**Background**

People in flats and small houses want one piece of living-room furniture for books above and for linen, papers and crockery below. The product is a bookcase sideboard: open shelves over a low cabinet with drawers and a cupboard, standing on legs. It should suit a mid-century room, with pale natural wood, small black details and drawer faces with nothing screwed onto them.

The maker is a small cabinet works that also does simple steelwork. It builds in batches, buys sheets of 2,440 x 1,220 mm, and can't spread the cost of moulds or dies.

**Goals**

- 400 units a year, at a works cost of about €450.
- At least 3.5 m of book row, with room for upright A4 books (297 x 210 mm) in at least one row. Rows adjust without tools.
- Each row carries 30 kg. Shelves sag no more than the usual 1/200 of their span, even after years.
- A drawer holding 5 kg opens at least 250 mm with 30 N or less. It can't be pulled out by accident, even by a 200 N tug, but comes out for cleaning without tools.
- The cupboard stays shut by itself and opens with 35 N or less.

**Constraints**

- At most 1,250 mm wide, 1,950 mm high and 550 mm out from the wall, handles included.
- It stands against a wall with a skirting board 12 mm thick and up to 200 mm high.
- At least 150 mm clear underneath for cleaning.
- Two people carry it upstairs: no single load over 50 kg.
- Standing free and empty above, it stays upright with the cupboard and one loaded drawer open. In use it must withstand a 200 N pull at the top.
- A foot takes a 300 N kick from the front.
- Dry, heated rooms. Safety to EN 14749.

## Design

**What the brief turns into**

Three demands pull against each other: long rows of heavy books, a unit that two people can carry, and a tall, shallow shape that mustn't fall on anyone. Four book rows at 30 kg put 120 kg above the cabinet. The worst local loads are a 200 N tug on a drawer stop, a 300 N kick on a foot, and a hand leaning on a handle, which I take as 150 N.

**Decisions on shape**

1. **Two cases, screwed together on site.** In one piece the unit would weigh about 66 kg, over the 50 kg limit, and even without its shelves and drawers it would be an awkward load on stairs, 1.7 m tall. Split, the hutch has 0.042 m³ of wood at 680 kg/m³, or 29 kg, and the base comes to about 37 kg. Four 4 x 35 screws go up through the base top into the hutch.

2. **1,100 mm wide, not 1,250.** At 1,250 an 18 mm solid ash shelf would sag 4.9 mm under 30 kg and about 7.4 mm after creep, against 6.0 mm allowed. The square hutch back would also outgrow the 1,220 mm sheet. At 1,100 two backs come from one sheet.

3. **Four graded rows.** Four equal rows for A4 books, 312 mm each with finger room, would make the unit 1,970 mm high. I keep one at 312 and make the others 255, 267 and 174 mm. The unit is then 1,733 mm high, wall brackets included.

4. **A shallow hutch at the rear of a deeper base.** The hutch is 280 mm deep and the base case 425 mm. A hutch as deep as the base would add wood behind the books and move weight forward. This one leaves a 145 mm ledge.

**Keeping long shelves straight**

5. **Solid ash, grain along the span.** Each shelf is 1,060 x 260 x 18 mm. With its own weight the load is 328 N over 1,048 mm: 5WL³/384EI = 3.2 mm at E = 12,000 MPa, or about 4.9 mm after creep (taken as half as much again). The limit is 5.2 mm. Plywood at about 7,000 MPa would sag 5.6 mm at once. A middle upright would also work, but would cut every row in two.

6. **Veneered plywood for the cases and fronts.** Cost decides this: the shelves need solid wood's stiffness, while 19 mm plywood with ash on both faces does for the rest. Two base boards and one hutch board lie side by side across a sheet. Ash edging covers the raw edges that show: 2 mm on the fronts of the hutch boards and of the base top and bottom, 1 mm elsewhere.

**Drawers that stop, yet come out**

7. **Beech runners in grooved sides.** Steel ball slides would run more easily, but cost more than a pair of planed strips. Slippery polyethylene tape, 0.3 mm thick, is wrapped round each runner, because wax alone would leave the pull just over 30 N. With its tape the runner is 16 mm high in a 16.8 mm groove. The groove's closed front end meets the runner's nose and stops the drawer shut.

8. **A turn button on each drawer back.** A fixed stop would keep the drawer in for good. The upright button overlaps a block or rail above the drawer by 10 mm and stops it at 280 mm, with 126 mm of straight runner still engaged. Turned level by a finger, it passes 10 mm underneath. Even if taken at the very tip, a 200 N tug bends the beech button over the back's top edge at only 200 x 14 / 213 = 13 MPa.

9. **A grip strip under each front.** Push latches would add a bought part to every drawer. Instead a solid ash strip stands out 12 mm, with a finger cove underneath and 13 mm of clear height below it.

**Door, legs and wall**

10. **Door with cup hinges and a magnet.** The 2 kg magnet sits near the free edge. At the pull it takes 20 N x 525 / 452 = 23 N to release. The pull is aluminium milled from bar, since a casting die wouldn't pay.

11. **Steel legs on flat rails.** Each leg is 25 mm square tube with a 1.5 mm wall. A 300 N kick 20 mm above the floor has a 151 mm lever to the weld, so the tube sees about 45 MPa. Eight screws hold each rail, four round each leg.

12. **Two wall brackets.** Empty and unfixed, the unit resists 66 kg x 9.81 x 0.21 m = 136 Nm, so about 85 N at 1.6 m would topple it. Two bought steel angles on the hutch top tie it to the wall and bridge the skirting gap. They stand 800 mm apart, so a 200 N pull at one end puts up to 200 x 950 / 800, or about 240 N, on one of them. The angles are 3 mm thick: 240 x 21.5 Nmm on the 17 mm left beside the screw head makes 202 MPa, below the steel's 235 MPa. At 2 mm it would be about 445 MPa, and the angle would bend.

**How the works makes it**

- Case boards: sawn, edged, then rebated and bored on the router; jigs for the end holes. Hutch boards are edged before their mitres are cut, so board and edging meet in one cut.
- Door and drawer fronts: sawn from veneered board, grooved and bored on the router, then edged. The strips' tongues stop 1 mm short of the bands.
- Case backs and drawer bottoms: plain rectangles of 4 mm plywood.
- Shelves: sawn from edge-glued ash. The cupboard shelf is 18 mm veneered plywood, edged on the front. All four have pockets for the supports routed under their ends.
- Grip and door strips: planed ash, shaped on the router.
- Drawer sides and backs: 12 mm beech plywood, grooved and bored.
- Runners, stops and buttons: planed beech. The runners are wrapped in tape, the rest waxed.
- Legs and rails: sawn, drilled, welded in a jig and powder coated together.
- Bought: edging, hinges, catch, shelf supports, runner tape, glides, wall brackets, dowels, panel pins, screws, nuts and washers.

**Order of assembly**

1. Edge, trim and lacquer the boards. Weld and coat the leg frames, then press in the glides.
2. Wrap the runners in tape. Screw them to the left side and divider, the catch to the divider and the stop block under the base top.
3. Join left side and divider with the two stop rails. Dowel and glue the base, and pin its back while it is in the clamps.
4. Screw on the leg frames.
5. Glue the hutch as two L-shaped halves, close them, and pin the back.
6. Fit strip, pull, strike and hinges to the door and hang it. Glue up the drawers with their buttons.
7. On site, fix the brackets to the wall first, because their wall screws can't be reached later. Stack and screw the cases with the drawers out, push the unit under the brackets and screw them down.
8. Push in the shelf supports and lower the shelves until their pockets seat. Slide in the drawers with buttons level, then turn the buttons up.

**Check against the brief**

- Book row: met, 4.2 m; A4 fits the 312 mm row. The top row, 174 mm high, takes only low books until its shelf is moved down.
- Shelf sag under 30 kg: met at first, 3.2 mm. After years: to be tested, since the estimated 4.9 mm is close to the 5.2 mm limit and rests on the creep assumed.
- Row load, 30 kg: met for the shelf, which sees 328 x 1,048 / 8 / 14,040 = 3 MPa. Each support takes 82 N, and its supplier's rating for that is still to be had.
- Adjustable rows: met, 32 mm up or down on push-in supports. Pockets 2 mm deep under the shelf ends seat over the supports, so that a shelf can't slide off unless it is lifted; without them only friction would hold it. They are 2 mm wider than the supports, because ash swells across its grain, and they cost a router pass.
- Drawer opening: met, 280 mm.
- Drawer force: met by calculation, and still to be tested. Open 250 mm, a 7.5 kg drawer has its weight 85 mm in front of the 156 mm of runner still engaged. With the tape's friction taken as 0.15, it takes 73.6 x 0.15 x (1 + 2 x 85 / 156) = 23 N there, and about 31 N at the stop. Up to a friction of 0.19 it stays within 30 N at 250 mm. Waxed beech, at 0.2, would take just over 30 N, and dry beech more. A loaded drawer has to prove the tape.
- Drawer stop, 200 N: wood stresses are low; dowelled joints to be tested.
- Removal without tools: met.
- Door: met by calculation, 23 N.
- Size: met, 1,100 wide, 1,733 high and 487 mm from wall to pull.
- Skirting: met, 15 mm gap.
- Clearance underneath: met, 171 mm at the rails.
- Carrying: met, about 37 kg for the heavier case. The whole unit is still heavy to shift, at 66 kg.
- Upright when free: met by calculation. One loaded drawer and the door take about 22 Nm of the 136 Nm.
- 200 N pull at the top: met by calculation, and still to be tested. Even a pull at one end, which puts about 240 N on one bracket, makes 202 MPa there, below the steel's 235 MPa. The wall plug must suit the wall.
- Kick: met by calculation for tube and rail; screw hold to be tested. The two screws in front of the leg pull 300 x 151 / 35.5 = 1,280 N, or 640 N each. Sitting 10.5 mm from the leg, they bend the 60 x 4 mm rail to 84 MPa, below its 235 MPa.
- Dry, heated rooms: met by calculation. If the ash loses 3 points of moisture, a shelf shrinks 190 x 0.0027 x 3 = 1.5 mm between its supports, within the pockets' 2 mm of play.
- EN 14749: to be tested.
- Works cost: not costed. Plywood cases, beech runners and the absence of dies serve it, but material, bought parts and labour must be priced at 400 units a year against the €450 before release.

The tests named above still hold up release, above all the 200 N pull at the top, where someone could be hurt.

design.py (build123d, millimetres) builds the pieces and their assembly, and ends with product, the parts list, where each made piece names the folder of its shop programs. Its other words: bodies: what moves as one, the first standing still; joins: how the copies of a body hold; joints: a tree, each at 0 in the pose drawn; holds_by: the pair that keeps a setting, or hand, or load; stops: copies that meet at the end of a range; order: each copy with the way it comes from, and how far; show: about six seconds of the product at work; carries: the load of its use; yearly: how many are made in a year; spec: the ratings, loads, sizes and flows of such a product. Part 1 of 2:

FILE: design.py
"""Bookcase sideboard: an open hutch on a base with three drawers, a door and steel legs.

A board is modelled as it lies on the router: x along its grain, its inner face on z = 0.
Case boards have their rear edge on y = 0. "hand" is LEFT or RIGHT in a mirrored pair.
"""
from build123d import *


LEFT, RIGHT = -1, 1
HANDS = (LEFT, RIGHT)

# Boards
WIDTH = 1100  # also the hutch's height
BOARD = 19  # plywood, bought with ash veneer on both faces
PLY = 4  # backs and drawer bottoms
LIPPING, BAND, EASE = 2, 1, 1  # ash edging: on the cases' front edges, on the others that show; chamfer
REBATE_W, REBATE_D, REBATE_R = 12, 5, 3  # seat of the backs
BACK_PLAY = 0.5  # round the backs and drawer bottoms
INSIDE = WIDTH - 2 * BOARD

# Dowels and screws
DOWEL_D, DOWEL_L, DOWEL_FACE = 8, 30, 11  # base; the last is its length in a board's face
PEG_D, PEG_L, PEG_FRONT, PEG_SIDE = 6, 25, 10, 7  # small dowels of mitres and drawers
GLUE_ROOM, GLUE_LINE = 1, 0.05
PILOT = {3: 2, 3.5: 2.5, 4: 2.8, 5: 3.5}  # drill for each size of wood screw
PILOT_DEPTH, PILOT_DEEP = 15, 16.5  # for fittings; for runners, rails and stacking

# Legs
LEG_H, LEG, LEG_WALL, LEG_R = 175, 25, 1.5, 3
LEG_IN, LEG_SPAN = 20, 330  # from the sides, and front to rear
RAIL_L, RAIL_W, RAIL_T, RAIL_HOLE, RAIL_HEAD = 395, 60, 4, 5.5, 10
RAIL_SCREWS_X, RAIL_SCREWS_Y = 36, 46  # four screws round each leg
RAIL_HOLES = [Pos(Y=s * LEG_SPAN / 2) * at for s in HANDS for at in GridLocations(RAIL_SCREWS_X, RAIL_SCREWS_Y, 2, 2)]
GLIDE_H = 4

# Base
BASE_H, BASE_D = 455, 425
BASE_TOP, BASE_MID = LEG_H + BASE_H, LEG_H + BASE_H / 2
CORE_D = BASE_D - LIPPING  # top and bottom, behind their lippings
UPRIGHT_H = BASE_H - 2 * BOARD
UPRIGHT_X = (-(WIDTH - BOARD) / 2, 0, (WIDTH - BOARD) / 2)
BAY = (INSIDE - BOARD) / 2
BAY_X = (BAY + BOARD) / 2
DOWEL_REAR, DOWEL_PITCH = 68, 96
DOWEL_Y = [-DOWEL_REAR - k * DOWEL_PITCH for k in range(4)]

# Hutch
HUTCH_D = 280
HUTCH_MID = BASE_TOP + WIDTH / 2
MITRE_Y, MITRE_IN = (-45, -140, -235), 6  # dowels, from the rear and the inner corner
STACK_HOLES = [Pos(x, y) for x in (-450, 450) for y in (-50, -230)]
STACK_HOLE, STACK_HEAD = 4.5, 8  # 4 x 35 screws up through the base top
BRACKET_L, BRACKET_H, BRACKET_W, BRACKET_T = 80, 40, 25, 3  # anti-tip angles on the hutch top
BRACKET_X, WALL_GAP, WALL_HOLE = 400, 15, 5.5  # the gap clears a skirting board; a 5 mm wall screw
BRACKETS = [Pos(hand * BRACKET_X) for hand in HANDS]
BRACKET_HOLES = [Pos(Y=y) for y in (-28, -53)]

# Shelves
SHELF_T, SHELF_D, SHELF_PLAY = 18, 260, 1
SHELF_Z = [BASE_TOP + z for z in (274, 604, 889)]  # undersides
CUPBOARD_SHELF_D, CUPBOARD_SHELF_Z = 400, 386
SUPPORT_D, SUPPORT_DEPTH, SUPPORT_UP = 5, 10, 4.5  # 5 mm shelf support
SUPPORT_IN, SUPPORT_PITCH = 35, 32  # spare holes above and below
POCKET_L, POCKET_W, POCKET_DEPTH, POCKET_R = 15, 14, 2, 3  # under the shelf ends, over the supports

# Fronts
FRONT_GAP, SIDE_REVEAL, TOP_REVEAL, STANDOFF = 4, 2, 5, 2.5
FRONT_W = (WIDTH - FRONT_GAP) / 2 - SIDE_REVEAL
FRONT_X = (FRONT_W + FRONT_GAP) / 2
FRONT_Y = -BASE_D - STANDOFF  # their inner faces
FRONT_TOP = BASE_TOP - TOP_REVEAL
TONGUE, TONGUE_GROOVE, TONGUE_PLAY = 6, 7, 0.2  # holds the strips in the lower edges
TONGUE_L = FRONT_W - 4 * BAND  # it stops short of the bands that close its groove

# Drawers
DRAWER_PITCH, FRONT_H = 152, 129
GRIP_H, GRIP_OUT, GRIP_R = 10, 12, 4
COVE_R, COVE_DEPTH, COVE_IN = 5, 4, 9  # finger cove
BOX_L, BOX_H, BOX_T, BOX_UP, BOX_TAIL = 420, 90, 12, 9, 14
BOX_PEG_Y = (24, 72)
FLOOR_UP, FLOOR_IN, FLOOR_GROOVE = 8, 5, PLY + 0.2
RUNNER_L, RUNNER_H, RUNNER_T, RUNNER_IN, RUNNER_PLAY = 412, 16, 10, 5, 0.8
RUNNER_NOSE, RUNNER_PITCH, RUNNER_HOLE, RUNNER_HEAD, RUNNER_SINK = 6, 175, 4, 7, 0.5
TAPE_T = 0.3  # slide tape round the runner, within its length and height
BOX_INSIDE = BAY - 2 * (RUNNER_T - RUNNER_IN + BOX_T)
BOX_BACK = BOX_L - BOX_TAIL - BOX_T  # from the front to the back's inner face
BOX_OFF = FRONT_X - BAY_X  # the box stands off the middle of its front
DRAWER_Z = [FRONT_TOP - FRONT_H - k * DRAWER_PITCH for k in range(3)]  # lower edges of the fronts
RUNNER_Y = FRONT_Y + RUNNER_NOSE + RUNNER_L / 2
RUNNER_Z = [z + BOX_UP + (BOX_H + RUNNER_PLAY) / 2 for z in DRAWER_Z]

# Drawer stops: a turn button on each back meets a block or rail above the drawer
TRAVEL = 280
BUTTON_L, BUTTON_W, BUTTON_T, BUTTON_UP = 60, 20, 8, 74
BUTTON_HOLE, SPRING_T, WASHER_T = 4.5, 0.5, 0.8  # an M4 pivot with a wave washer and a lock nut
STOP_W, STOP_T, BLOCK_L = 45, 12, 90
STOP_PEG_Y, BLOCK_HOLES = (-12, 12), [Pos(x) for x in (-20, 20)]
STOP_Y = FRONT_Y + BOX_BACK - BUTTON_T - TRAVEL - STOP_W / 2
STOP_Z = [BASE_TOP - BOARD - k * DRAWER_PITCH for k in (1, 2)]  # tops of the rails

# Door
DOOR_STRIP_H = 13
DOOR_Z = LEG_H + DOOR_STRIP_H
DOOR_H = FRONT_TOP - DOOR_Z
PULL_L, PULL_H, PULL_X, PULL_Z = 94, 16, 89, 572
PULL_POST, PULL_R = 8, 10  # the posts sweep into the bar
PULL_OUT, PULL_BAR = 25, 5
PULL_THREAD, PULL_HOLE = 4, 4.5  # M4
PULL_CORE, PULL_DRILLED, PULL_TAPPED = 3.3, 16, 13
PULL_CENTRES, PULL_GAP = PULL_L - PULL_POST, PULL_L - 2 * PULL_POST
HINGE_Z = (245, 565)
CUP_D, CUP_DEPTH, CUP_IN = 35, 12.5, 4.5  # 35 mm cup hinge, full overlay, from the side's inner face
CUP_BORE = CUP_D + 0.2
CUP_SCREWS, CUP_SCREW_IN, PLATE_SCREWS, PLATE_BACK = 48, 10.5, 32, 39.5
PIVOT_DEEP, PIVOT_OUT, PLATE_T, CUP_HEADS = 8.6, 10.2, 2, 2.6  # the last is the height of the cup's screw heads
CATCH_H, CATCH_EAR, CATCH_SCREWS, CATCH_BACK = 13, 3, 30, 8  # 40 x 13 magnetic catch
STRIKE_T, STRIKE_SCREWS, STRIKE_HEADS = 1.2, 23, 1.5

# Pins of the backs, from their middles
PIN_IN = REBATE_W / 2
HUTCH_PINS = [Rot(Z=a) * Pos(x, INSIDE / 2 + PIN_IN) for a in (0, 90, 180, 270) for x in (-450, -150, 150, 450)]
BASE_PINS = [*GridLocations(300, UPRIGHT_H + 2 * PIN_IN, 4, 2), *GridLocations(INSIDE / 2 + PIN_IN, 200, 3, 2)]

FLAT = (Align.CENTER, Align.CENTER, Align.MAX)
FROM_REAR = (Align.CENTER, Align.MAX, Align.MAX)
FROM_EDGE = (Align.CENTER, Align.MIN, Align.MAX)
FROM_FACE = (Align.CENTER, Align.MIN, Align.CENTER)
UPWARD = (Align.CENTER, Align.CENTER, Align.MIN)
OUTER_FACE = Pos(Z=-BOARD) * Rot(Y=180)


# Hole patterns, in the boards' own coordinates
def mitre_holes(hand):
    return [Pos(hand * INSIDE / 2, y) * Rot(Y=hand * 45) * Pos(hand * MITRE_IN) for y in MITRE_Y]


def end_holes(length, thickness, places):
    return [Pos(end * length / 2, y, -thickness / 2) * Rot(Y=end * 90) for end in HANDS for y in places]


def support_holes(hand, middle, shelves, depth, steps=(-1, 0, 1)):
    rows = (-REBATE_D - SUPPORT_IN, -REBATE_D - depth + SUPPORT_IN)
    return [Pos(hand * (z + POCKET_DEPTH - SUPPORT_UP - middle + k * SUPPORT_PITCH), y) for z in shelves for y in rows for k in steps]


def cupboard_holes(hand, steps=(-1, 0, 1)):
    return support_holes(hand, BASE_MID, [CUPBOARD_SHELF_Z], CUPBOARD_SHELF_D, steps)


def runner_holes(hand):
    return [Pos(hand * (z - BASE_MID), RUNNER_Y + k * RUNNER_PITCH) for z in RUNNER_Z for k in (-1, 0, 1)]


def stop_holes(hand):
    return [Pos(hand * (z - STOP_T / 2 - BASE_MID), STOP_Y + y) for z in STOP_Z for y in STOP_PEG_Y]


def on_door(x, z):
    return Pos(z - DOOR_Z, x - FRONT_X)


BLOCK = Pos(BAY_X, STOP_Y)
BASE_DOWELS = [Pos(x, y) for x in UPRIGHT_X for y in DOWEL_Y]
RAILS = [Pos(hand * ((WIDTH - LEG) / 2 - LEG_IN), (FRONT_Y - BOARD) / 2) for hand in HANDS]
PLATE_HOLES = [Pos(z - BASE_MID + s * PLATE_SCREWS / 2, FRONT_Y + PLATE_BACK) for z in HINGE_Z for s in HANDS]
CATCH_HOLES = [Pos(BASE_MID - PULL_Z + s * CATCH_SCREWS / 2, FRONT_Y + STRIKE_T + CATCH_BACK) for s in HANDS]
CUPS = [on_door(INSIDE / 2 - CUP_IN, z) for z in HINGE_Z]
CUP_HOLES = [on_door(INSIDE / 2 - CUP_SCREW_IN, z + s * CUP_SCREWS / 2) for z in HINGE_Z for s in HANDS]
STRIKE_HOLES = [on_door((BOARD + CATCH_H) / 2, PULL_Z + s * STRIKE_SCREWS / 2) for s in HANDS]
PULL_HOLES = [on_door(PULL_X + s * PULL_CENTRES / 2, PULL_Z) for s in HANDS]
FRONT_PEGS = [Pos(-BOX_OFF + s * (BOX_INSIDE + BOX_T) / 2, BOX_UP + y) for s in HANDS for y in BOX_PEG_Y]


def side_pegs(hand):
    return [Pos(hand * (BOX_L / 2 - BOX_BACK - BOX_T / 2), y) for y in BOX_PEG_Y]


# Hutch
def make_mitred_board():
    with BuildPart() as board:
        with BuildSketch(Plane.XZ):
            Trapezoid(WIDTH, BOARD, 45, align=(Align.CENTER, Align.MAX))
        extrude(amount=HUTCH_D - LIPPING)
        Box(WIDTH, REBATE_D, REBATE_W, align=FROM_REAR, mode=Mode.SUBTRACT)
        with Locations(mitre_holes(LEFT) + mitre_holes(RIGHT)):
            Hole(PEG_D / 2, (PEG_L + GLUE_ROOM) / 2)
    return board.part


def make_hutch_top():
    with BuildPart() as board:
        add(make_mitred_board())
        with Locations(OUTER_FACE), Locations(BRACKETS), Locations(BRACKET_HOLES):
            Hole(PILOT[4] / 2, PILOT_DEPTH)
    return board.part


def make_hutch_bottom():
    with BuildPart() as board:
        add(make_mitred_board())
        with Locations(OUTER_FACE), Locations(STACK_HOLES):
            Hole(PILOT[4] / 2, PILOT_DEEP)
    return board.part


def make_hutch_side(hand):
    with BuildPart() as board:
        add(make_mitred_board())
        with Locations(support_holes(hand, HUTCH_MID, SHELF_Z, SHELF_D)):
            Hole(SUPPORT_D / 2, SUPPORT_DEPTH)
    return board.part


def make_back(height):
    with BuildPart() as back:
        Box(height + 2 * (REBATE_W - BACK_PLAY), INSIDE + 2 * (REBATE_W - BACK_PLAY), PLY, align=FLAT)
    return back.part


def make_shelf():  # ash boards glued edge to edge, stiff enough for a full row of books
    with BuildPart() as shelf:
        Box(INSIDE - 2 * SHELF_PLAY, SHELF_D, SHELF_T, align=FROM_REAR)
        chamfer(shelf.edges().filter_by(Axis.X).group_by(Axis.Y)[0], EASE)
        with BuildSketch(Plane.XY.offset(-SHELF_T)), Locations((0, -SHELF_D / 2)), GridLocations(INSIDE - 2 * SHELF_PLAY, SHELF_D - 2 * SUPPORT_IN, 2, 2):
            RectangleRounded(2 * POCKET_L, POCKET_W, POCKET_R)
        extrude(amount=POCKET_DEPTH, mode=Mode.SUBTRACT)
    return shelf.part


# Base
def make_base_board():
    with BuildPart() as board:
        Box(WIDTH - 2 * BAND, CORE_D, BOARD, align=FROM_REAR)
        with BuildSketch():  # the rebate stops short of the ends
            RectangleRounded(INSIDE + 2 * (REBATE_W + REBATE_R), 2 * REBATE_D, REBATE_R)
        extrude(amount=-REBATE_W, mode=Mode.SUBTRACT)
        with Locations(BASE_DOWELS):
            Hole(DOWEL_D / 2, DOWEL_FACE + GLUE_ROOM)
    return board.part


def make_base_top():
    with BuildPart() as board:
        add(make_base_board())
        with Locations(STACK_HOLES):
            CounterSinkHole(STACK_HOLE / 2, STACK_HEAD / 2, counter_sink_angle=90)
        with Locations(BLOCK), Locations(BLOCK_HOLES):
            Hole(PILOT[3.5] / 2, PILOT_DEPTH)
    return board.part


def make_base_bottom():
    with BuildPart() as board:
        add(make_base_board())
        with Locations(OUTER_FACE), Locations(RAILS), Locations(RAIL_HOLES):
            Hole(PILOT[5] / 2, PILOT_DEEP)
    return board.part


def make_upright(depth):
    with BuildPart() as board:
        with Locations((0, BAND - BASE_D)):
            Box(UPRIGHT_H, depth - BAND, BOARD, align=FROM_EDGE)
        with Locations(end_holes(UPRIGHT_H, BOARD, DOWEL_Y)):
            Hole(DOWEL_D / 2, DOWEL_L - DOWEL_FACE + GLUE_ROOM)
    return board.part


def make_base_side_left():
    with BuildPart() as board:
        add(make_upright(BASE_D))
        Box(UPRIGHT_H, REBATE_D, REBATE_W, align=FROM_REAR, mode=Mode.SUBTRACT)
        with Locations(runner_holes(LEFT)):
            Hole(PILOT[3.5] / 2, PILOT_DEEP)
        with Locations(stop_holes(LEFT)):
            Hole(PEG_D / 2, PEG_FRONT + GLUE_ROOM)
    return board.part


def make_base_side_right():
    with BuildPart() as board:
        add(make_upright(BASE_D))
        Box(UPRIGHT_H, REBATE_D, REBATE_W, align=FROM_REAR, mode=Mode.SUBTRACT)
        with Locations(cupboard_holes(RIGHT)):
            Hole(SUPPORT_D / 2, SUPPORT_DEPTH)
        with Locations(PLATE_HOLES):
            Hole(PILOT[3.5] / 2, PILOT_DEPTH)
    return board.part


def make_divider():
    with BuildPart() as board:
        add(make_upright(BASE_D - REBATE_D))  # it ends in front of the back
        with Locations(runner_holes(RIGHT)):
            Hole(PILOT[3.5] / 2, PILOT_DEEP)
        with Locations(stop_holes(RIGHT)):
            Hole(PEG_D / 2, PEG_FRONT + GLUE_ROOM)
        with Locations(OUTER_FACE):  # toward the cupboard
            with Locations(cupboard_holes(LEFT)):
                Hole(SUPPORT_D / 2, SUPPORT_DEPTH)
            with Locations(CATCH_HOLES):
                Hole(PILOT[3] / 2, PILOT_DEPTH)
    return board.part


def make_cupboard_shelf():
    with BuildPart() as shelf:
        Box(BAY - 2 * SHELF_PLAY, CUPBOARD_SHELF_D - BAND, SHELF_T, align=FROM_REAR)
        with BuildSketch(Plane.XY.offset(-SHELF_T)), Locations((0, -CUPBOARD_SHELF_D / 2)), GridLocations(BAY - 2 * SHELF_PLAY, CUPBOARD_SHELF_D - 2 * SUPPORT_IN, 2, 2):
            RectangleRounded(2 * POCKET_L, POCKET_W, POCKET_R)
        extrude(amount=POCKET_DEPTH, mode=Mode.SUBTRACT)
    return shelf.part


def make_runner():
    with BuildPart() as runner:
        with BuildSketch():
            SlotOverall(RUNNER_L - 2 * TAPE_T, RUNNER_H - 2 * TAPE_T)
        extrude(amount=-RUNNER_T)
        with GridLocations(RUNNER_PITCH, 0, 3, 1):
            CounterSinkHole(RUNNER_HOLE / 2, RUNNER_HEAD / 2 + RUNNER_SINK, counter_sink_angle=90)
    return runner.part


def make_stop_block():
    with BuildPart() as block:
        Box(BLOCK_L, STOP_W, STOP_T, align=FLAT)
        with Locations(BLOCK_HOLES):
            CounterSinkHole(RUNNER_HOLE / 2, RUNNER_HEAD / 2 + RUNNER_SINK, counter_sink_angle=90)
    return block.part


def make_stop_rail():
    with BuildPart() as rail:
        Box(BAY, STOP_W, STOP_T, align=FLAT)
        with Locations(end_holes(BAY, STOP_T, STOP_PEG_Y)):
            Hole(PEG_D / 2, PEG_L - PEG_FRONT + GLUE_ROOM)
    return rail.part


def make_leg():
    with BuildPart() as leg:
        with BuildSketch():
            RectangleRounded(LEG, LEG, LEG_R)
            offset(amount=-LEG_WALL, mode=Mode.SUBTRACT)
        extrude(amount=LEG_H - RAIL_T - GLIDE_H)
    return leg.part


def make_leg_rail():
    with BuildPart() as rail:
        Box(RAIL_W, RAIL_L, RAIL_T, align=FLAT)
        with Locations(RAIL_HOLES):
            CounterSinkHole(RAIL_HOLE / 2, RAIL_HEAD / 2, counter_sink_angle=90)
    return rail.part


# Drawers
def make_drawer_front():
    with BuildPart() as front:
        Box(FRONT_W - 2 * BAND, FRONT_H - BAND, BOARD, align=FROM_EDGE)
        with Locations((0, 0, (TONGUE - BOARD) / 2)):
            Box(FRONT_W, TONGUE_GROOVE, TONGUE, align=FROM_EDGE, mode=Mode.SUBTRACT)
        with BuildSketch(), Locations((-BOX_OFF, BOX_UP + FLOOR_UP + FLOOR_GROOVE / 2)):
            SlotCenterToCenter(BOX_INSIDE + 2 * FLOOR_IN, FLOOR_GROOVE)
        extrude(amount=-FLOOR_IN, mode=Mode.SUBTRACT)
        with Locations(FRONT_PEGS):
            Hole(PEG_D / 2, PEG_FRONT + GLUE_ROOM)
    return front.part


def make_grip_strip():
    with BuildPart() as strip:
        Box(FRONT_W, BOARD + GRIP_OUT, GRIP_H, align=FROM_REAR)
        chamfer(strip.edges().filter_by(Axis.X).group_by(Axis.Y)[0], EASE)
        with BuildSketch() as outline:
            Rectangle(FRONT_W, BOARD + GRIP_OUT, align=(Align.CENTER, Align.MAX))
            fillet(outline.vertices().group_by(Axis.Y)[0], GRIP_R)
        extrude(amount=-GRIP_H, mode=Mode.INTERSECT)
        with Locations((0, -BOARD / 2)):
            Box(TONGUE_L, TONGUE - TONGUE_PLAY, TONGUE, align=UPWARD)
        with Locations((0, COVE_IN - BOARD - GRIP_OUT, COVE_DEPTH - COVE_R - GRIP_H)):
            Cylinder(COVE_R, FRONT_W, rotation=(0, 90, 0), mode=Mode.SUBTRACT)
    return strip.part


def make_drawer_wall(length):
    with BuildPart() as wall:
        Box(length, BOX_H, BOX_T, align=FROM_EDGE)
        with Locations((0, FLOOR_UP)):
            Box(length, FLOOR_GROOVE, FLOOR_IN, align=FROM_EDGE, mode=Mode.SUBTRACT)
    return wall.part


def make_drawer_side(hand):
    with BuildPart() as side:
        add(make_drawer_wall(BOX_L))
        with BuildSketch(Plane.XY.offset(-BOX_T)):  # runner groove, closed at the front as the stop
            with Locations((-hand * (RUNNER_NOSE + RUNNER_H / 2), BOX_H / 2)):
                SlotCenterToCenter(BOX_L, RUNNER_H + RUNNER_PLAY)
        extrude(amount=RUNNER_IN + RUNNER_PLAY, mode=Mode.SUBTRACT)
        with Locations(side_pegs(hand)):
            Hole(PEG_D / 2, PEG_SIDE + GLUE_ROOM)
        with Locations([Pos(hand * BOX_L / 2, y, -BOX_T / 2) * Rot(Y=hand * 90) for y in BOX_PEG_Y]):
            Hole(PEG_D / 2, PEG_L - PEG_FRONT + GLUE_ROOM)
    return side.part


def make_drawer_back():
    with BuildPart() as back:
        add(make_drawer_wall(BOX_INSIDE))
        with Locations(end_holes(BOX_INSIDE, BOX_T, BOX_PEG_Y)):
            Hole(PEG_D / 2, PEG_L - PEG_SIDE + GLUE_ROOM)
        with Locations((0, BUTTON_UP)):
            Hole(BUTTON_HOLE / 2)
    return back.part


def make_turn_button():  # turned level, it lets the drawer in or out
    with BuildPart() as button:
        with BuildSketch():
            SlotOverall(BUTTON_L, BUTTON_W)
        extrude(amount=-BUTTON_T)
        Hole(BUTTON_HOLE / 2)
    return button.part


def make_drawer_bottom():
    with BuildPart() as bottom:
        Box(BOX_INSIDE + 2 * (FLOOR_IN - BACK_PLAY), BOX_BACK + 2 * (FLOOR_IN - BACK_PLAY), PLY, align=FLAT)
    return bottom.part

# Door
def make_door():
    from_below = (Align.MIN, Align.CENTER, Align.MAX)
    with BuildPart() as door:
        Box(DOOR_H - BAND, FRONT_W - 2 * BAND, BOARD, align=from_below)
        with Locations((0, 0, (TONGUE - BOARD) / 2)):
            Box(TONGUE_GROOVE, FRONT_W, TONGUE, align=from_below, mode=Mode.SUBTRACT)
        with Locations(CUPS):
            Hole(CUP_BORE / 2, CUP_DEPTH)
        with Locations(CUP_HOLES):
            Hole(PILOT[3.5] / 2, PILOT_DEPTH)
        with Locations(STRIKE_HOLES):
            Hole(PILOT[3] / 2, PILOT_DEPTH)
        with Locations(PULL_HOLES):
            Hole(PULL_HOLE / 2)
    return door.part


def make_door_strip():
    with BuildPart() as strip:
        Box(FRONT_W, BOARD, DOOR_STRIP_H, align=FROM_REAR)
        with Locations((0, -BOARD / 2)):
            Box(TONGUE_L, TONGUE - TONGUE_PLAY, TONGUE, align=UPWARD)
    return strip.part


def make_pull():
    with BuildPart() as pull:
        with BuildSketch():
            Rectangle(PULL_L, PULL_OUT, align=(Align.CENTER, Align.MAX))
            RectangleRounded(PULL_GAP, 2 * (PULL_OUT - PULL_BAR), PULL_R, mode=Mode.SUBTRACT)
        extrude(amount=PULL_H / 2, both=True)
        with Locations(Rot(X=-90)), GridLocations(PULL_CENTRES, 0, 2, 1):
            CounterBoreHole(PULL_CORE / 2, PULL_THREAD / 2, PULL_TAPPED, PULL_DRILLED)
    return pull.part


# Bought parts
# Edging comes on the roll, 22 wide. The edge bander glues it to the raw board and trims it flush, as drawn here.
def make_band(length, height=BOARD):
    with BuildPart() as band:
        Box(length, BAND, height, align=FROM_REAR)
    return band.part

def make_lipping():
    with BuildPart() as lipping:
        Box(WIDTH, LIPPING, BOARD, align=FROM_REAR)
        chamfer(lipping.edges().filter_by(Axis.X).group_by(Axis.Y)[0], EASE)
    return lipping.part


def make_hutch_lipping():  # mitred in one cut with its board
    with BuildPart() as lipping:
        add(make_lipping())
        with BuildSketch(Plane.XZ):
            Trapezoid(WIDTH, BOARD, 45, align=(Align.CENTER, Align.MAX))
        extrude(amount=LIPPING, mode=Mode.INTERSECT)
    return lipping.part


def make_runner_tape():  # wrapped round the runner, its ends meeting at the rear
    with BuildPart() as tape:
        with BuildSketch():
            SlotOverall(RUNNER_L, RUNNER_H)
            SlotOverall(RUNNER_L - 2 * TAPE_T, RUNNER_H - 2 * TAPE_T, mode=Mode.SUBTRACT)
        extrude(amount=-RUNNER_T)
    return tape.part


def make_wall_bracket():  # its short leg hangs behind the hutch, on a screw and plug that suit the wall
    with BuildPart() as bracket:
        with BuildSketch(Plane.YZ) as section, Locations((WALL_GAP, BRACKET_T)):
            Polygon((0, 0), (-BRACKET_L, 0), (-BRACKET_L, -BRACKET_T), (-BRACKET_T, -BRACKET_T), (-BRACKET_T, -BRACKET_H), (0, -BRACKET_H), align=None)
            fillet(section.vertices().sort_by_distance((WALL_GAP - BRACKET_T, 0))[0], BRACKET_T)
            fillet(section.vertices().sort_by_distance((WALL_GAP, BRACKET_T))[0], 2 * BRACKET_T)
        extrude(amount=BRACKET_W / 2, both=True)
        with Locations(Pos(Z=BRACKET_T)), Locations(BRACKET_HOLES):
            CounterSinkHole(STACK_HOLE / 2, STACK_HEAD / 2, counter_sink_angle=90)
        with Locations(Pos(0, WALL_GAP, -BRACKET_H / 2) * Rot(X=90)):
            Hole(WALL_HOLE / 2)
    return bracket.part


def make_dowel(d, length):
    with BuildPart() as dowel:
        Cylinder(d / 2 - GLUE_LINE, length)
        chamfer(dowel.edges().filter_by(GeomType.CIRCLE), 1)
    return dowel.part


def make_wood_screw(d, length):
    with BuildPart() as screw:
        with BuildSketch(Plane.XZ):
            Polygon((0, 0), (0, -length), (0.15, -length), (d / 2, 1.2 * d - length), (d / 2, -d / 2), (d, 0), align=None)
        revolve(axis=Axis.Z)
        with PolarLocations(0, 2, angular_range=180):
            Box(d, d / 5, d / 3, align=FLAT, mode=Mode.SUBTRACT)
    return screw.part


def make_pan_screw(d, length, head, head_h):
    with BuildPart() as screw:
        Cylinder(head / 2, head_h, align=UPWARD)
        fillet(screw.edges().sort_by(Axis.Z)[-1], head_h / 2)
        Cylinder(d / 2, length, align=FLAT)
        with Locations((0, 0, head_h)), PolarLocations(0, 2, angular_range=180):
            Box(d, d / 5, head_h / 2, align=FLAT, mode=Mode.SUBTRACT)
    return screw.part


def make_washer(thickness):  # M4
    with BuildPart() as washer:
        Cylinder(4.5, thickness, align=UPWARD)
        Hole(2.15)
    return washer.part


def make_lock_nut():  # M4
    with BuildPart() as nut:
        with BuildSketch():
            RegularPolygon(3.5, 6, major_radius=False)
        extrude(amount=3.2)
        Cylinder(3.3, 5, align=UPWARD)
        Hole(2)
    return nut.part


def make_panel_pin():
    with BuildPart() as pin:
        with BuildSketch(Plane.XZ):
            Polygon((0, 0.6), (0, -19.4), (0.1, -19.4), (0.7, -17.2), (0.7, 0), (1.6, 0.2), (1.6, 0.6), align=None)
        revolve(axis=Axis.Z)
    return pin.part


def make_shelf_support():
    with BuildPart() as support:
        with BuildSketch(Plane.YZ), Locations((SUPPORT_UP, 0)):  # plate and ledge
            Polygon((0, 0), (0, 14), (-2, 14), (-2, 2), (-14, 2), (-14, 0), align=None)
        extrude(amount=6, both=True)
        fillet(support.edges().filter_by(Axis.Y).group_by(Axis.Z)[-1], 3)
        fillet(support.edges().filter_by(Axis.Z).group_by(Axis.Y)[0], 3)
        with BuildSketch(Plane.YZ), Locations((SUPPORT_UP, 0)):  # coved rib
            Polygon((-2, 2), (-2, 13), (-13, 2), align=None)
            with Locations((-16, 16)):
                Circle(14, mode=Mode.SUBTRACT)
        extrude(amount=1, both=True)
        Cylinder(SUPPORT_D / 2, 8, align=FLAT)
        with Locations((0, 0, -2), (0, 0, -5)):  # barbs
            Cone(SUPPORT_D / 2, SUPPORT_D / 2 + 0.2, 2, align=FLAT)
    return support.part


def make_glide():  # its oversize ribs are drawn as the tube squeezes them
    def layer(inset, z, height, mode=Mode.ADD):
        with BuildSketch(Plane.XY.offset(z)) as outline:
            RectangleRounded(LEG - 2 * inset, LEG - 2 * inset, max(LEG_R - inset, 0.5))
        extrude(outline.sketch, amount=height, mode=mode)

    with BuildPart() as glide:
        layer(0, 0, GLIDE_H)
        fillet(glide.edges().group_by(Axis.Z)[-1], 1.6)
        layer(LEG_WALL + 1.2, -13, 13)
        for k in range(1, 5):
            layer(LEG_WALL, -13 * k / 4.6, 0.9)
        layer(LEG_WALL + 2.8, -13, 13, Mode.SUBTRACT)
    return glide.part


def make_hinge_arm():
    with BuildPart() as arm:
        with BuildSketch(), Locations((PLATE_BACK, 0)):  # mounting plate
            SlotOverall(PLATE_SCREWS + 14, 14, rotation=90)
            Rectangle(38, 16)
        extrude(amount=PLATE_T)
        with Locations((PLATE_BACK, 0, PLATE_T)), GridLocations(0, PLATE_SCREWS, 1, 2):
            CounterSinkHole(2.1, 3.5, counter_sink_angle=90)
        with Locations((PLATE_BACK - 3, 0, PLATE_T)):
            Box(46, 13, 10, align=UPWARD)
        fillet(arm.edges().filter_by(Axis.X).group_by(Axis.Z)[-1], 1.5)
        with Locations((PLATE_BACK - 17, 0, 12), (PLATE_BACK + 8, 0, 12)):  # adjusting screws
            Cylinder(3.2, 1.6)
        with BuildSketch(Plane.XZ):  # neck
            Polygon((-10.7, -PIVOT_OUT), (-9.2, -PIVOT_OUT), (-9.2, 0.8), (3, 0.8), (14.5, 5), (14.5, 12), (5, 5.8), (-10.7, 5.8), align=None)
            with Locations((-PIVOT_DEEP, -PIVOT_OUT)):
                Circle(1.5)
                Circle(1.03, mode=Mode.SUBTRACT)
        extrude(amount=3.8, both=True)
    return arm.part


def make_hinge_cup():
    with BuildPart() as cup:
        with BuildSketch(Plane.YZ):  # flange
            with Locations((0, CUP_IN)):
                Circle(CUP_D / 2 + 1.2)
            with Locations((0, CUP_SCREW_IN)):
                SlotOverall(CUP_SCREWS + 14, 13)
                with GridLocations(CUP_SCREWS, 0, 2, 1):
                    Circle(2.1, mode=Mode.SUBTRACT)
        extrude(amount=1.2)
        with Locations(Pos(1.2, 0, CUP_IN) * Rot(Y=90)):
            Cylinder(CUP_D / 2, 12.7, align=FLAT)
            Hole(CUP_D / 2 - 0.6, 12.2)
        with Locations((-PIVOT_DEEP, 0, -PIVOT_OUT)):
            Cylinder(1, 14.8, rotation=(90, 0, 0))
    return cup.part


def make_catch():
    with BuildPart() as catch:
        with Locations((0, 6.9)):
            Box(40, 12.2, CATCH_EAR, align=UPWARD)
            fillet(catch.edges().filter_by(Axis.Z), 3)
            Box(20, 12.2, CATCH_H, align=UPWARD)
        fillet(catch.edges().filter_by(Axis.Y).group_by(Axis.Z)[-1], 1)
        with BuildSketch(), Locations((0, 6.9)), GridLocations(CATCH_SCREWS, 0, 2, 1):
            SlotOverall(6, 3.5, rotation=90)
        extrude(amount=CATCH_EAR, mode=Mode.SUBTRACT)
        with Locations((0, 0, CATCH_H / 2)):  # the magnet's pocket
            Box(16.4, 11.6, 9.4, align=FROM_FACE, mode=Mode.SUBTRACT)
    return catch.part


def make_magnet():
    with BuildPart() as magnet:
        with Locations((0, 0, CATCH_H / 2)):
            Box(16, 10.8, 9, align=FROM_FACE)
            Box(16, 2, 6, align=FROM_FACE, mode=Mode.SUBTRACT)  # between its poles
    return magnet.part


def make_strike():
    with BuildPart() as strike:
        with Locations((0, -STRIKE_T, CATCH_H / 2)):
            Box(30, STRIKE_T, 12, align=FROM_FACE)
        fillet(strike.edges().filter_by(Axis.Y), 2)
        with Locations(Pos(Z=CATCH_H / 2) * Rot(X=-90)), GridLocations(STRIKE_SCREWS, 0, 2, 1):
            CounterSinkHole(1.7, 2.7, counter_sink_angle=90)
    return strike.part


if __name__ == "__main__":
    def facing(hand):  # turns a side's inner face toward the middle
        return Rot(Y=-hand * 90)

    def standing(x, y, z):  # grain upright, the z = 0 face toward the wall
        return Plane((x, y, z), x_dir=(0, 0, 1), z_dir=(0, 1, 0)).location

    hutch = [Pos(Z=HUTCH_MID) * Rot(Y=a) * Pos(Z=-INSIDE / 2) for a in (0, 90, 180, 270)]  # bottom, left, top, right
    hutch_back, base_back = [standing(0, PLY - REBATE_D, z) for z in (HUTCH_MID, BASE_MID)]
    brackets = [hutch[2] * OUTER_FACE * at for at in BRACKETS]
    cupboard_shelf = Pos(BAY_X, -REBATE_D, CUPBOARD_SHELF_Z + SHELF_T)
    bottom, top = Pos(Z=LEG_H + BOARD), Pos(Z=BASE_TOP - BOARD) * Rot(Y=180)
    left, right = [Pos(hand * INSIDE / 2, 0, BASE_MID) * facing(hand) for hand in HANDS]
    divider = Pos(-BOARD / 2, 0, BASE_MID) * facing(RIGHT)
    rails = [bottom * OUTER_FACE * at * Pos(Z=RAIL_T) for at in RAILS[::-1]]
    legs = [at * Pos(0, s * LEG_SPAN / 2, GLIDE_H) for at in RAILS for s in HANDS]
    supported = [(hutch[1], LEFT, support_holes(LEFT, HUTCH_MID, SHELF_Z, SHELF_D, [0])),
                 (hutch[3], RIGHT, support_holes(RIGHT, HUTCH_MID, SHELF_Z, SHELF_D, [0])),
                 (divider * OUTER_FACE, LEFT, cupboard_holes(LEFT, [0])), (right, RIGHT, cupboard_holes(RIGHT, [0]))]
    runners = [(left, LEFT), (divider, RIGHT)]
    fronts = [Plane((-FRONT_X, FRONT_Y, z), x_dir=(-1, 0, 0), z_dir=(0, 1, 0)).location for z in DRAWER_Z]
    boxes = [Pos(-BAY_X, FRONT_Y, z + BOX_UP) for z in DRAWER_Z]
    backs = [box * Pos(Y=BOX_BACK) * Rot(X=90) for box in boxes]
    buttons = [back * Pos(0, BUTTON_UP, BUTTON_T) * Rot(Z=90) for back in backs]
    behind_backs = [back * Pos(0, BUTTON_UP, -BOX_T) * Rot(Y=180) for back in backs]
    sides = {hand: Plane((hand * BOX_INSIDE / 2, BOX_L / 2, 0), x_dir=(0, -hand, 0), z_dir=(-hand, 0, 0)).location for hand in HANDS}
    door = standing(FRONT_X, FRONT_Y, DOOR_Z)
    catch = Pos(BOARD / 2, FRONT_Y + STRIKE_T, PULL_Z) * facing(LEFT)
    hinges = [Plane((INSIDE / 2, FRONT_Y, z), x_dir=(0, 1, 0), z_dir=(-1, 0, 0)).location for z in HINGE_Z]

    dowel, peg, pin = make_dowel(DOWEL_D, DOWEL_L), make_dowel(PEG_D, PEG_L), make_panel_pin()
    support, runner, leg, glide = make_shelf_support(), make_runner(), make_leg(), make_glide()
    runner_screw, rail_screw = make_wood_screw(3.5, 25), make_wood_screw(5, 20)
    hinge_screw, strike_screw, m4_screw = make_wood_screw(3.5, 16), make_wood_screw(3, 12), make_pan_screw(4, 30, 8, 3.1)

    assembly = Compound(children=[
        bottom * make_base_bottom(),  # Base bottom-1
        top * make_base_top(),  # Base top-1
        *[board * Pos(Y=-CORE_D) * make_lipping() for board in (top, bottom)],  # Base lipping
        *[Pos(hand * (WIDTH / 2 - BAND), -CORE_D / 2, z) * Rot(Z=hand * 90) * make_band(CORE_D) for z in (BASE_TOP, LEG_H + BOARD) for hand in HANDS],  # Base end band
        left * make_base_side_left(),  # Base side left-1
        right * make_base_side_right(),  # Base side right-1
        divider * make_divider(),  # Divider-1
        *[board * Pos(Y=BAND - BASE_D) * make_band(UPRIGHT_H) for board in (left, divider, right)],  # Upright band
        *[board * at * Pos(Z=DOWEL_L / 2 - DOWEL_FACE) * dowel for board in (bottom, top) for at in BASE_DOWELS],  # Base dowel
        base_back * make_back(UPRIGHT_H),  # Base back-1
        *[base_back * Rot(Z=90) * at * pin for at in BASE_PINS],  # Panel pin
        *[board * at * Pos(Z=RUNNER_T) * Rot(Z=90) * make_runner_tape() for board, hand in runners for at in runner_holes(hand)[1::3]],  # Runner tape
        *[board * at * Pos(Z=RUNNER_T) * Rot(Z=90) * runner for board, hand in runners for at in runner_holes(hand)[1::3]],  # Runner
        *[board * at * Pos(Z=RUNNER_T - RUNNER_SINK) * runner_screw for board, hand in runners for at in runner_holes(hand)],  # Runner screw
        top * BLOCK * Pos(Z=STOP_T) * make_stop_block(),  # Stop block-1
        *[top * BLOCK * at * Pos(Z=STOP_T - RUNNER_SINK) * runner_screw for at in BLOCK_HOLES],  # Block screw
        *[Pos(-BAY_X, STOP_Y, z) * make_stop_rail() for z in STOP_Z],  # Stop rail
        *[board * at * Pos(Z=PEG_L / 2 - PEG_FRONT) * peg for board, hand in runners for at in stop_holes(hand)],  # Stop dowel
        *[at * make_leg_rail() for at in rails],  # Leg rail
        *[rail * at * rail_screw for rail in rails for at in RAIL_HOLES],  # Rail screw
        *[at * leg for at in legs],  # Leg
        *[at * Rot(Y=180) * glide for at in legs],  # Glide
        hutch[0] * make_hutch_bottom(),  # Hutch bottom-1
        hutch[1] * make_hutch_side(LEFT),  # Hutch side left-1
        hutch[2] * make_hutch_top(),  # Hutch top-1
        hutch[3] * make_hutch_side(RIGHT),  # Hutch side right-1
        *[board * at * peg for board in hutch for at in mitre_holes(RIGHT)],  # Mitre dowel
        *[board * Pos(Y=LIPPING - HUTCH_D) * make_hutch_lipping() for board in hutch],  # Hutch lipping
        hutch_back * make_back(INSIDE),  # Hutch back-1
        *[hutch_back * at * pin for at in HUTCH_PINS],  # Panel pin
        *[top * at * make_wood_screw(4, 35) for at in STACK_HOLES],  # Stacking screw
        *[at * make_wall_bracket() for at in brackets],  # Wall bracket
        *[bracket * at * Pos(Z=BRACKET_T) * make_wood_screw(4, 16) for bracket in brackets for at in BRACKET_HOLES],  # Bracket screw
        *[board * at * Rot(Z=-hand * 90) * support for board, hand, holes in supported for at in holes],  # Shelf support
        *[Pos(0, -REBATE_D, z + SHELF_T) * make_shelf() for z in SHELF_Z],  # Shelf
        cupboard_shelf * make_cupboard_shelf(),  # Cupboard shelf-1
        cupboard_shelf * Pos(Y=BAND - CUPBOARD_SHELF_D) * make_band(BAY - 2 * SHELF_PLAY, SHELF_T),  # Shelf band-1
        *[at * make_drawer_front() for at in fronts],  # Drawer front
        *[at * Pos(Y=FRONT_H - BAND) * Rot(Z=180) * make_band(FRONT_W) for at in fronts],  # Top band
        *[at * Pos(s * (FRONT_W / 2 - BAND), (FRONT_H - BAND) / 2) * Rot(Z=s * 90) * make_band(FRONT_H - BAND) for at in fronts for s in (1, -1)],  # Drawer end band
        *[Pos(-FRONT_X, FRONT_Y, z) * make_grip_strip() for z in DRAWER_Z],  # Grip strip
        *[box * sides[LEFT] * make_drawer_side(LEFT) for box in boxes],  # Drawer side left
        *[box * sides[RIGHT] * make_drawer_side(RIGHT) for box in boxes],  # Drawer side right
        *[at * make_drawer_back() for at in backs],  # Drawer back
        *[at * make_turn_button() for at in buttons],  # Turn button
        *[at * make_washer(SPRING_T) for at in buttons],  # Button spring
        *[at * Pos(Z=SPRING_T) * m4_screw for at in buttons],  # Button screw
        *[at * make_washer(WASHER_T) for at in behind_backs],  # Button washer
        *[at * Pos(Z=WASHER_T) * make_lock_nut() for at in behind_backs],  # Button nut
        *[box * Pos(0, BOX_BACK / 2, FLOOR_UP + PLY) * make_drawer_bottom() for box in boxes],  # Drawer bottom
        *[front * at * Pos(Z=PEG_L / 2 - PEG_FRONT) * peg for front in fronts for at in FRONT_PEGS],  # Front dowel
        *[box * sides[hand] * at * Pos(Z=PEG_L / 2 - PEG_SIDE) * peg for box in boxes for hand in HANDS for at in side_pegs(hand)],  # Back dowel
        door * make_door(),  # Door-1
        door * Pos(DOOR_H - BAND) * Rot(Z=90) * make_band(FRONT_W),  # Top band-4
        *[door * Pos((DOOR_H - BAND) / 2, hand * (FRONT_W / 2 - BAND)) * Rot(Z=90 + hand * 90) * make_band(DOOR_H - BAND) for hand in HANDS],  # Door side band
        Pos(FRONT_X, FRONT_Y, DOOR_Z) * make_door_strip(),  # Door strip-1
        Pos(PULL_X, FRONT_Y - BOARD, PULL_Z) * make_pull(),  # Pull-1
        *[door * at * m4_screw for at in PULL_HOLES],  # Pull screw
        *[at * make_hinge_arm() for at in hinges],  # Hinge arm
        *[at * make_hinge_cup() for at in hinges],  # Hinge cup
        *[door * at * Pos(Z=CUP_HEADS) * hinge_screw for at in CUP_HOLES],  # Cup screw
        *[right * at * Pos(Z=PLATE_T) * hinge_screw for at in PLATE_HOLES],  # Plate screw
        catch * make_catch(),  # Catch-1
        catch * make_magnet(),  # Magnet-1
        *[divider * OUTER_FACE * at * Pos(Z=CATCH_EAR) * make_pan_screw(2.9, 16, 5.6, 2.4) for at in CATCH_HOLES],  # Catch screw
        catch * make_strike(),  # Strike-1
        *[door * at * Pos(Z=STRIKE_HEADS) * strike_screw for at in STRIKE_HOLES],  # Strike screw
    ])


def named(name, *numbers):
    return [f"{name}-{k}" for k in numbers]


def run(name, count, first=1):
    return named(name, *range(first, first + count))


def made(material, finish, *names):
    return {name: {"folder": name.lower().replace(" ", "_"), "material": material, "finish": finish} for name in names}


def put(copies, way, travel=40):
    return {"put": copies, "from": way, "travel": travel}

def joined(kind, copies, *others):
    return [[copy, other, kind] for copy in copies for other in others]


UP, DOWN, FORE, AFT, TO_LEFT, TO_RIGHT = [0, 0, 1], [0, 0, -1], [0, -1, 0], [0, 1, 0], [-1, 0, 0], [1, 0, 0]
ASH = "#d69c2e ash"
HUTCH = ["Hutch bottom-1", "Hutch side left-1", "Hutch top-1", "Hutch side right-1"]
UPRIGHTS = ["Base side left-1", "Divider-1", "Base side right-1"]
DRAWERS = (1, 2, 3)
HINGE = {"bought": "concealed cup hinge 35 mm, full overlay, free, 105 deg", "material": "mild steel", "finish": "nickel-plated steel"}
CATCH = {"bought": "magnetic catch 40 x 13, strike plate 30 x 12, 2 kg"}
PEG = {"bought": "wood dowel 6 x 25, beech, fluted", "material": "beech", "finish": "beech", "grams": 0.5}
THICK_EDGING = {"bought": "ash edge band 22 x 2, on the roll", "material": "ash", "finish": ASH}
THIN_EDGING = {"bought": "ash edge band 22 x 1, on the roll", "material": "ash", "finish": ASH}
EDGING = {  # each board's bands, and the side that they go on from
    **{board: {f"Base end band-{2 * k - 1}": TO_LEFT, f"Base end band-{2 * k}": TO_RIGHT, f"Base lipping-{k}": FORE}
       for k, board in enumerate(["Base top-1", "Base bottom-1"], 1)},
    **{board: {f"Upright band-{k}": FORE} for k, board in enumerate(UPRIGHTS, 1)},
    **{board: {f"Hutch lipping-{k}": FORE} for k, board in enumerate(HUTCH, 1)},
    **{f"Drawer front-{k}": {f"Drawer end band-{2 * k - 1}": TO_LEFT, f"Drawer end band-{2 * k}": TO_RIGHT, f"Top band-{k}": UP} for k in DRAWERS},
    "Door-1": {"Door side band-1": TO_LEFT, "Door side band-2": TO_RIGHT, "Top band-4": UP},
    "Cupboard shelf-1": {"Shelf band-1": FORE},
}


def banded(board):
    return f"@banded {board}"


def drawer_copies(k):
    boards = [f"{name}-{k}" for name in ("Drawer front", "Grip strip", "Drawer side left", "Drawer side right", "Drawer back", "Drawer bottom")]
    return boards + run("Front dowel", 4, 4 * k - 3) + run("Back dowel", 4, 4 * k - 3)


def button_pivot(k):
    return [f"Button {name}-{k}" for name in ("spring", "screw", "washer", "nut")]


def drawer_joins(k):
    front, grip, left, right, back, bottom, *pegs = drawer_copies(k)
    return (joined("glue", [grip, left, right, bottom], front) + joined("glue", [left, right, bottom], back) + joined("glue", [bottom], left, right)
            + joined("glue", pegs[:2], front, right) + joined("glue", pegs[2:4], front, left)
            + joined("glue", pegs[4:6], back, left) + joined("glue", pegs[6:], back, right))


def drawer_steps(k):
    front, grip, left, right, back, bottom, *pegs = drawer_copies(k)
    spring, screw, washer, nut = button_pivot(k)
    return {"group": f"drawer {k}", "steps": [
        {"put": [back]}, put([f"Turn button-{k}"], FORE), put([spring], FORE), put([screw], FORE), put([washer], AFT), put([nut], AFT),
        put(pegs[4:6], TO_LEFT), put(pegs[6:], TO_RIGHT), put([bottom], FORE), put([left], TO_LEFT), put([right], TO_RIGHT),
        put(pegs[:4], FORE), put([banded(front)], FORE), put([grip], DOWN)]}


def mitre_dowels(k):  # between hutch board k and the one before it
    return run("Mitre dowel", 3, 3 * k + 1)

product = {
    "name": "Bookcase sideboard",
    "yearly": 400,
    "pieces": {
        **made("plywood", ASH, "Base bottom", "Base top", "Base side left", "Base side right", "Divider", "Base back", "Cupboard shelf",
               "Hutch bottom", "Hutch top", "Hutch side left", "Hutch side right", "Hutch back", "Drawer front", "Door"),
        **made("ash", ASH, "Shelf", "Grip strip", "Door strip"),
        **made("plywood", "beech", "Drawer side left", "Drawer side right", "Drawer back", "Drawer bottom"),
        **made("beech", "beech", "Runner", "Stop block", "Stop rail", "Turn button"),
        **made("mild steel S235", "black paint", "Leg", "Leg rail"),  # powder coated, as is the pull
        **made("aluminium 6061-T6", "black paint", "Pull"),
        "Base dowel": {"bought": "wood dowel 8 x 30, beech, fluted", "material": "beech", "finish": "beech", "grams": 1},
        "Mitre dowel": PEG, "Front dowel": PEG, "Back dowel": PEG, "Stop dowel": PEG,
        "Base lipping": THICK_EDGING, "Hutch lipping": THICK_EDGING,
        **dict.fromkeys(["Base end band", "Upright band", "Shelf band", "Top band", "Drawer end band", "Door side band"], THIN_EDGING),
        "Wall bracket": {"bought": "anti-tip angle bracket 80 x 40 x 25 x 3, countersunk", "material": "mild steel", "finish": "zinc steel", "grams": 66},
        "Bracket screw": {"bought": "WOOD 4x16"}, "Block screw": {"bought": "WOOD 3.5x25"},
        "Button screw": {"bought": "ISO7045 M4x30"}, "Button spring": {"bought": "DIN137 M4"},
        "Button washer": {"bought": "ISO7089 M4"}, "Button nut": {"bought": "ISO10511 M4"},
        "Panel pin": {"bought": "nail 1.4 x 20, flat head 3.2, steel", "material": "mild steel wire", "finish": "bright steel", "grams": 0.25},
        "Runner screw": {"bought": "WOOD 3.5x25"}, "Rail screw": {"bought": "WOOD 5x20"}, "Stacking screw": {"bought": "WOOD 4x35"},
        "Cup screw": {"bought": "WOOD 3.5x16"}, "Plate screw": {"bought": "WOOD 3.5x16"},
        "Strike screw": {"bought": "WOOD 3x12"}, "Catch screw": {"bought": "TAPPING 2.9x16"}, "Pull screw": {"bought": "ISO7045 M4x30"},
        "Shelf support": {"bought": "white nylon shelf support 12 x 14, barbed pin for a 5 mm hole", "material": "PA6", "finish": "white plastic", "grams": 1},
        "Glide": {"bought": "tube end plug or cap, plug for tube 25 x 25 x 1-2.5", "material": "polyethylene", "finish": "black plastic", "grams": 4},
        "Runner tape": {"bought": "UHMW polyethylene slide tape 10 x 0.3, self-adhesive, on the roll", "material": "polyethylene", "finish": "white plastic", "grams": 2.4},
        "Hinge arm": {**HINGE, "grams": 48}, "Hinge cup": {**HINGE, "grams": 19},
        "Catch": {**CATCH, "material": "abs", "finish": "white plastic", "grams": 2.6},
        "Magnet": {**CATCH, "material": "ferrite magnet between mild steel poles", "finish": "zinc steel", "grams": 8.1},
        "Strike": {**CATCH, "material": "mild steel", "finish": "zinc steel", "grams": 3},
    },
    "bodies": {
        "case": ["Base bottom-1"],
        **{f"drawer {k}": [*drawer_copies(k), *EDGING[f"Drawer front-{k}"], *button_pivot(k)] for k in DRAWERS},
        **{f"button {k}": [f"Turn button-{k}"] for k in DRAWERS},
        "magnet": ["Magnet-1"],
        "door": ["Door-1", *EDGING["Door-1"], "Door strip-1", "Pull-1", "Strike-1", *run("Pull screw", 2),
                 *run("Hinge cup", 2), *run("Cup screw", 4), *run("Strike screw", 2)],
    },
    "joins": [
        *joined("glue", UPRIGHTS, "Base bottom-1", "Base top-1", "Base back-1"),
        *joined("glue", ["Base bottom-1", "Base top-1"], "Base back-1"),
        *[j for board, bands in EDGING.items() for j in joined("glue", bands, board)],
        *joined("glue", run("Stop rail", 2), *UPRIGHTS[:2]),
        *[j for k in range(4) for j in joined("glue", run("Stop dowel", 2, 2 * k + 1), UPRIGHTS[k // 2], f"Stop rail-{k % 2 + 1}")],
        *[j for k, upright in enumerate(UPRIGHTS) for j in joined("glue", run("Base dowel", 4, 4 * k + 1), "Base bottom-1", upright)],
        *[j for k, upright in enumerate(UPRIGHTS[::-1]) for j in joined("glue", run("Base dowel", 4, 4 * k + 13), "Base top-1", upright)],
        *[[f"Leg-{k}", f"Leg rail-{(k + 1) // 2}", "weld"] for k in range(1, 5)],  # MIG fillet all round
        *[[f"Glide-{k}", f"Leg-{k}", "press"] for k in range(1, 5)],  # held by its squeezed ribs, drawn size on size
        *[j for k in range(4) for j in joined("glue", mitre_dowels(k), HUTCH[k], HUTCH[k - 1])],
        *[j for k in range(4) for j in joined("glue", [HUTCH[k - 1], "Hutch back-1"], HUTCH[k])],
        *joined("press", run("Shelf support", 6), HUTCH[1]),
        *joined("press", run("Shelf support", 6, 7), HUTCH[3]),
        *joined("press", named("Shelf support", 13, 14), "Divider-1"),
        *joined("press", named("Shelf support", 15, 16), "Base side right-1"),
        *[j for k in (1, 2, 3) for j in joined("rests", [f"Shelf-{k}"], *named("Shelf support", 2 * k - 1, 2 * k, 2 * k + 5, 2 * k + 6))],
        *joined("rests", ["Cupboard shelf-1"], *run("Shelf support", 4, 13)),
        *[j for k in DRAWERS for j in drawer_joins(k)],
        ["Door strip-1", "Door-1", "glue"],
        *[[f"Runner tape-{k}", f"Runner-{k}", "glue"] for k in range(1, 7)],  # by its own adhesive
    ],
    "joints": [
        *[{"name": f"drawer {k}", "type": "slide", "on": "case", "moves": f"drawer {k}", "at": [-BAY_X, FRONT_Y, RUNNER_Z[k - 1]],
           "axis": FORE, "range": [0, TRAVEL]} for k in DRAWERS],
        *[{"name": f"button {k}", "type": "hinge", "on": f"drawer {k}", "moves": f"button {k}", "axis": FORE,
           "at": [-BAY_X, FRONT_Y + BOX_BACK, DRAWER_Z[k - 1] + BOX_UP + BUTTON_UP], "holds_by": [f"Turn button-{k}", f"Drawer back-{k}"]} for k in DRAWERS],
        {"name": "magnet", "type": "slide", "on": "case", "moves": "magnet", "at": [(BOARD + CATCH_H) / 2, FRONT_Y + STRIKE_T, PULL_Z],
         "axis": AFT, "range": [0, 0.6]},  # it floats in its housing, so that its poles settle on the strike
        {"name": "door", "type": "hinge", "on": "case", "moves": "door", "at": [INSIDE / 2 + PIVOT_OUT, FRONT_Y - PIVOT_DEEP, BASE_MID],
         "axis": UP, "range": [0, 105], "holds_by": ["Magnet-1", "Strike-1"]},  # the magnet holds it shut; open, it rests on its upright axis
    ],
    "stops": [
        *[{"joint": f"drawer {k}", "at": 0, "between": [f"Drawer side left-{k}", f"Runner tape-{k}"]} for k in DRAWERS],
        *[{"joint": f"drawer {k}", "at": TRAVEL, "between": [f"Turn button-{k}", stop]} for k, stop in zip(DRAWERS, ["Stop block-1", *run("Stop rail", 2)])],
        {"joint": "door", "at": 0, "between": ["Strike-1", "Magnet-1"]},
        {"joint": "door", "at": 105, "between": ["Hinge cup-1", "Hinge arm-1"]},
    ],
    "order": [
        # Each board is banded raw, and is trimmed, sanded and lacquered with its bands as one piece
        *[{"group": f"banded {board}", "steps": [{"put": [board]}, *[put([band], way) for band, way in bands.items()]]} for board, bands in EDGING.items()],
        {"put": [banded("Base bottom-1")]},
        put(run("Base dowel", 12), UP),
        *[{"group": f"taped runner {k}", "steps": [{"put": [f"Runner-{k}"]}, put([f"Runner tape-{k}"], TO_RIGHT)]} for k in range(1, 7)],
        {"group": "divider", "steps": [{"put": [banded("Divider-1")]}, *[put([f"@taped runner {k}"], TO_LEFT) for k in (4, 5, 6)], put(run("Runner screw", 9, 10), TO_LEFT),
                                       put(["Catch-1", "Magnet-1"], TO_RIGHT), put(run("Catch screw", 2), TO_RIGHT)]},
        {"group": "drawer bay", "steps": [
            {"put": [banded("Base side left-1")]}, *[put([f"@taped runner {k}"], TO_RIGHT) for k in (1, 2, 3)], put(run("Runner screw", 9), TO_RIGHT),
            put(run("Stop dowel", 4), TO_RIGHT), put(run("Stop rail", 2), TO_RIGHT), put(run("Stop dowel", 4, 5), TO_RIGHT), put(["@divider"], TO_RIGHT)]},
        {"group": "top", "steps": [{"put": [banded("Base top-1")]}, put(["Stop block-1"], DOWN), put(run("Block screw", 2), DOWN)]},
        put(["@drawer bay"], UP), put([banded("Base side right-1")], UP),
        put(run("Base dowel", 12, 13), UP), put(["@top"], UP),
        *[{"group": f"leg frame {k}", "steps": [{"put": [f"Leg rail-{k}"]}, put(run("Leg", 2, 2 * k - 1), DOWN), put(run("Glide", 2, 2 * k - 1), DOWN)]} for k in (1, 2)],
        put(["@leg frame 1"], DOWN), put(["@leg frame 2"], DOWN), put(run("Rail screw", 2 * len(RAIL_HOLES)), DOWN),
        {"group": "upper half", "steps": [{"put": [banded(HUTCH[2])]}, put(mitre_dowels(3), [1, 0, -1]), put([banded(HUTCH[3])], [1, 0, -1])]},
        {"group": "hutch", "steps": [
            {"put": [banded(HUTCH[0])]}, put(mitre_dowels(1), [-1, 0, 1]), put([banded(HUTCH[1])], [-1, 0, 1]),
            put(mitre_dowels(0) + mitre_dowels(2), [1, 0, 1]), put(["@upper half"], [1, 0, 1]),
            put(["Hutch back-1"], AFT), put(run("Panel pin", len(HUTCH_PINS), len(BASE_PINS) + 1), AFT)]},
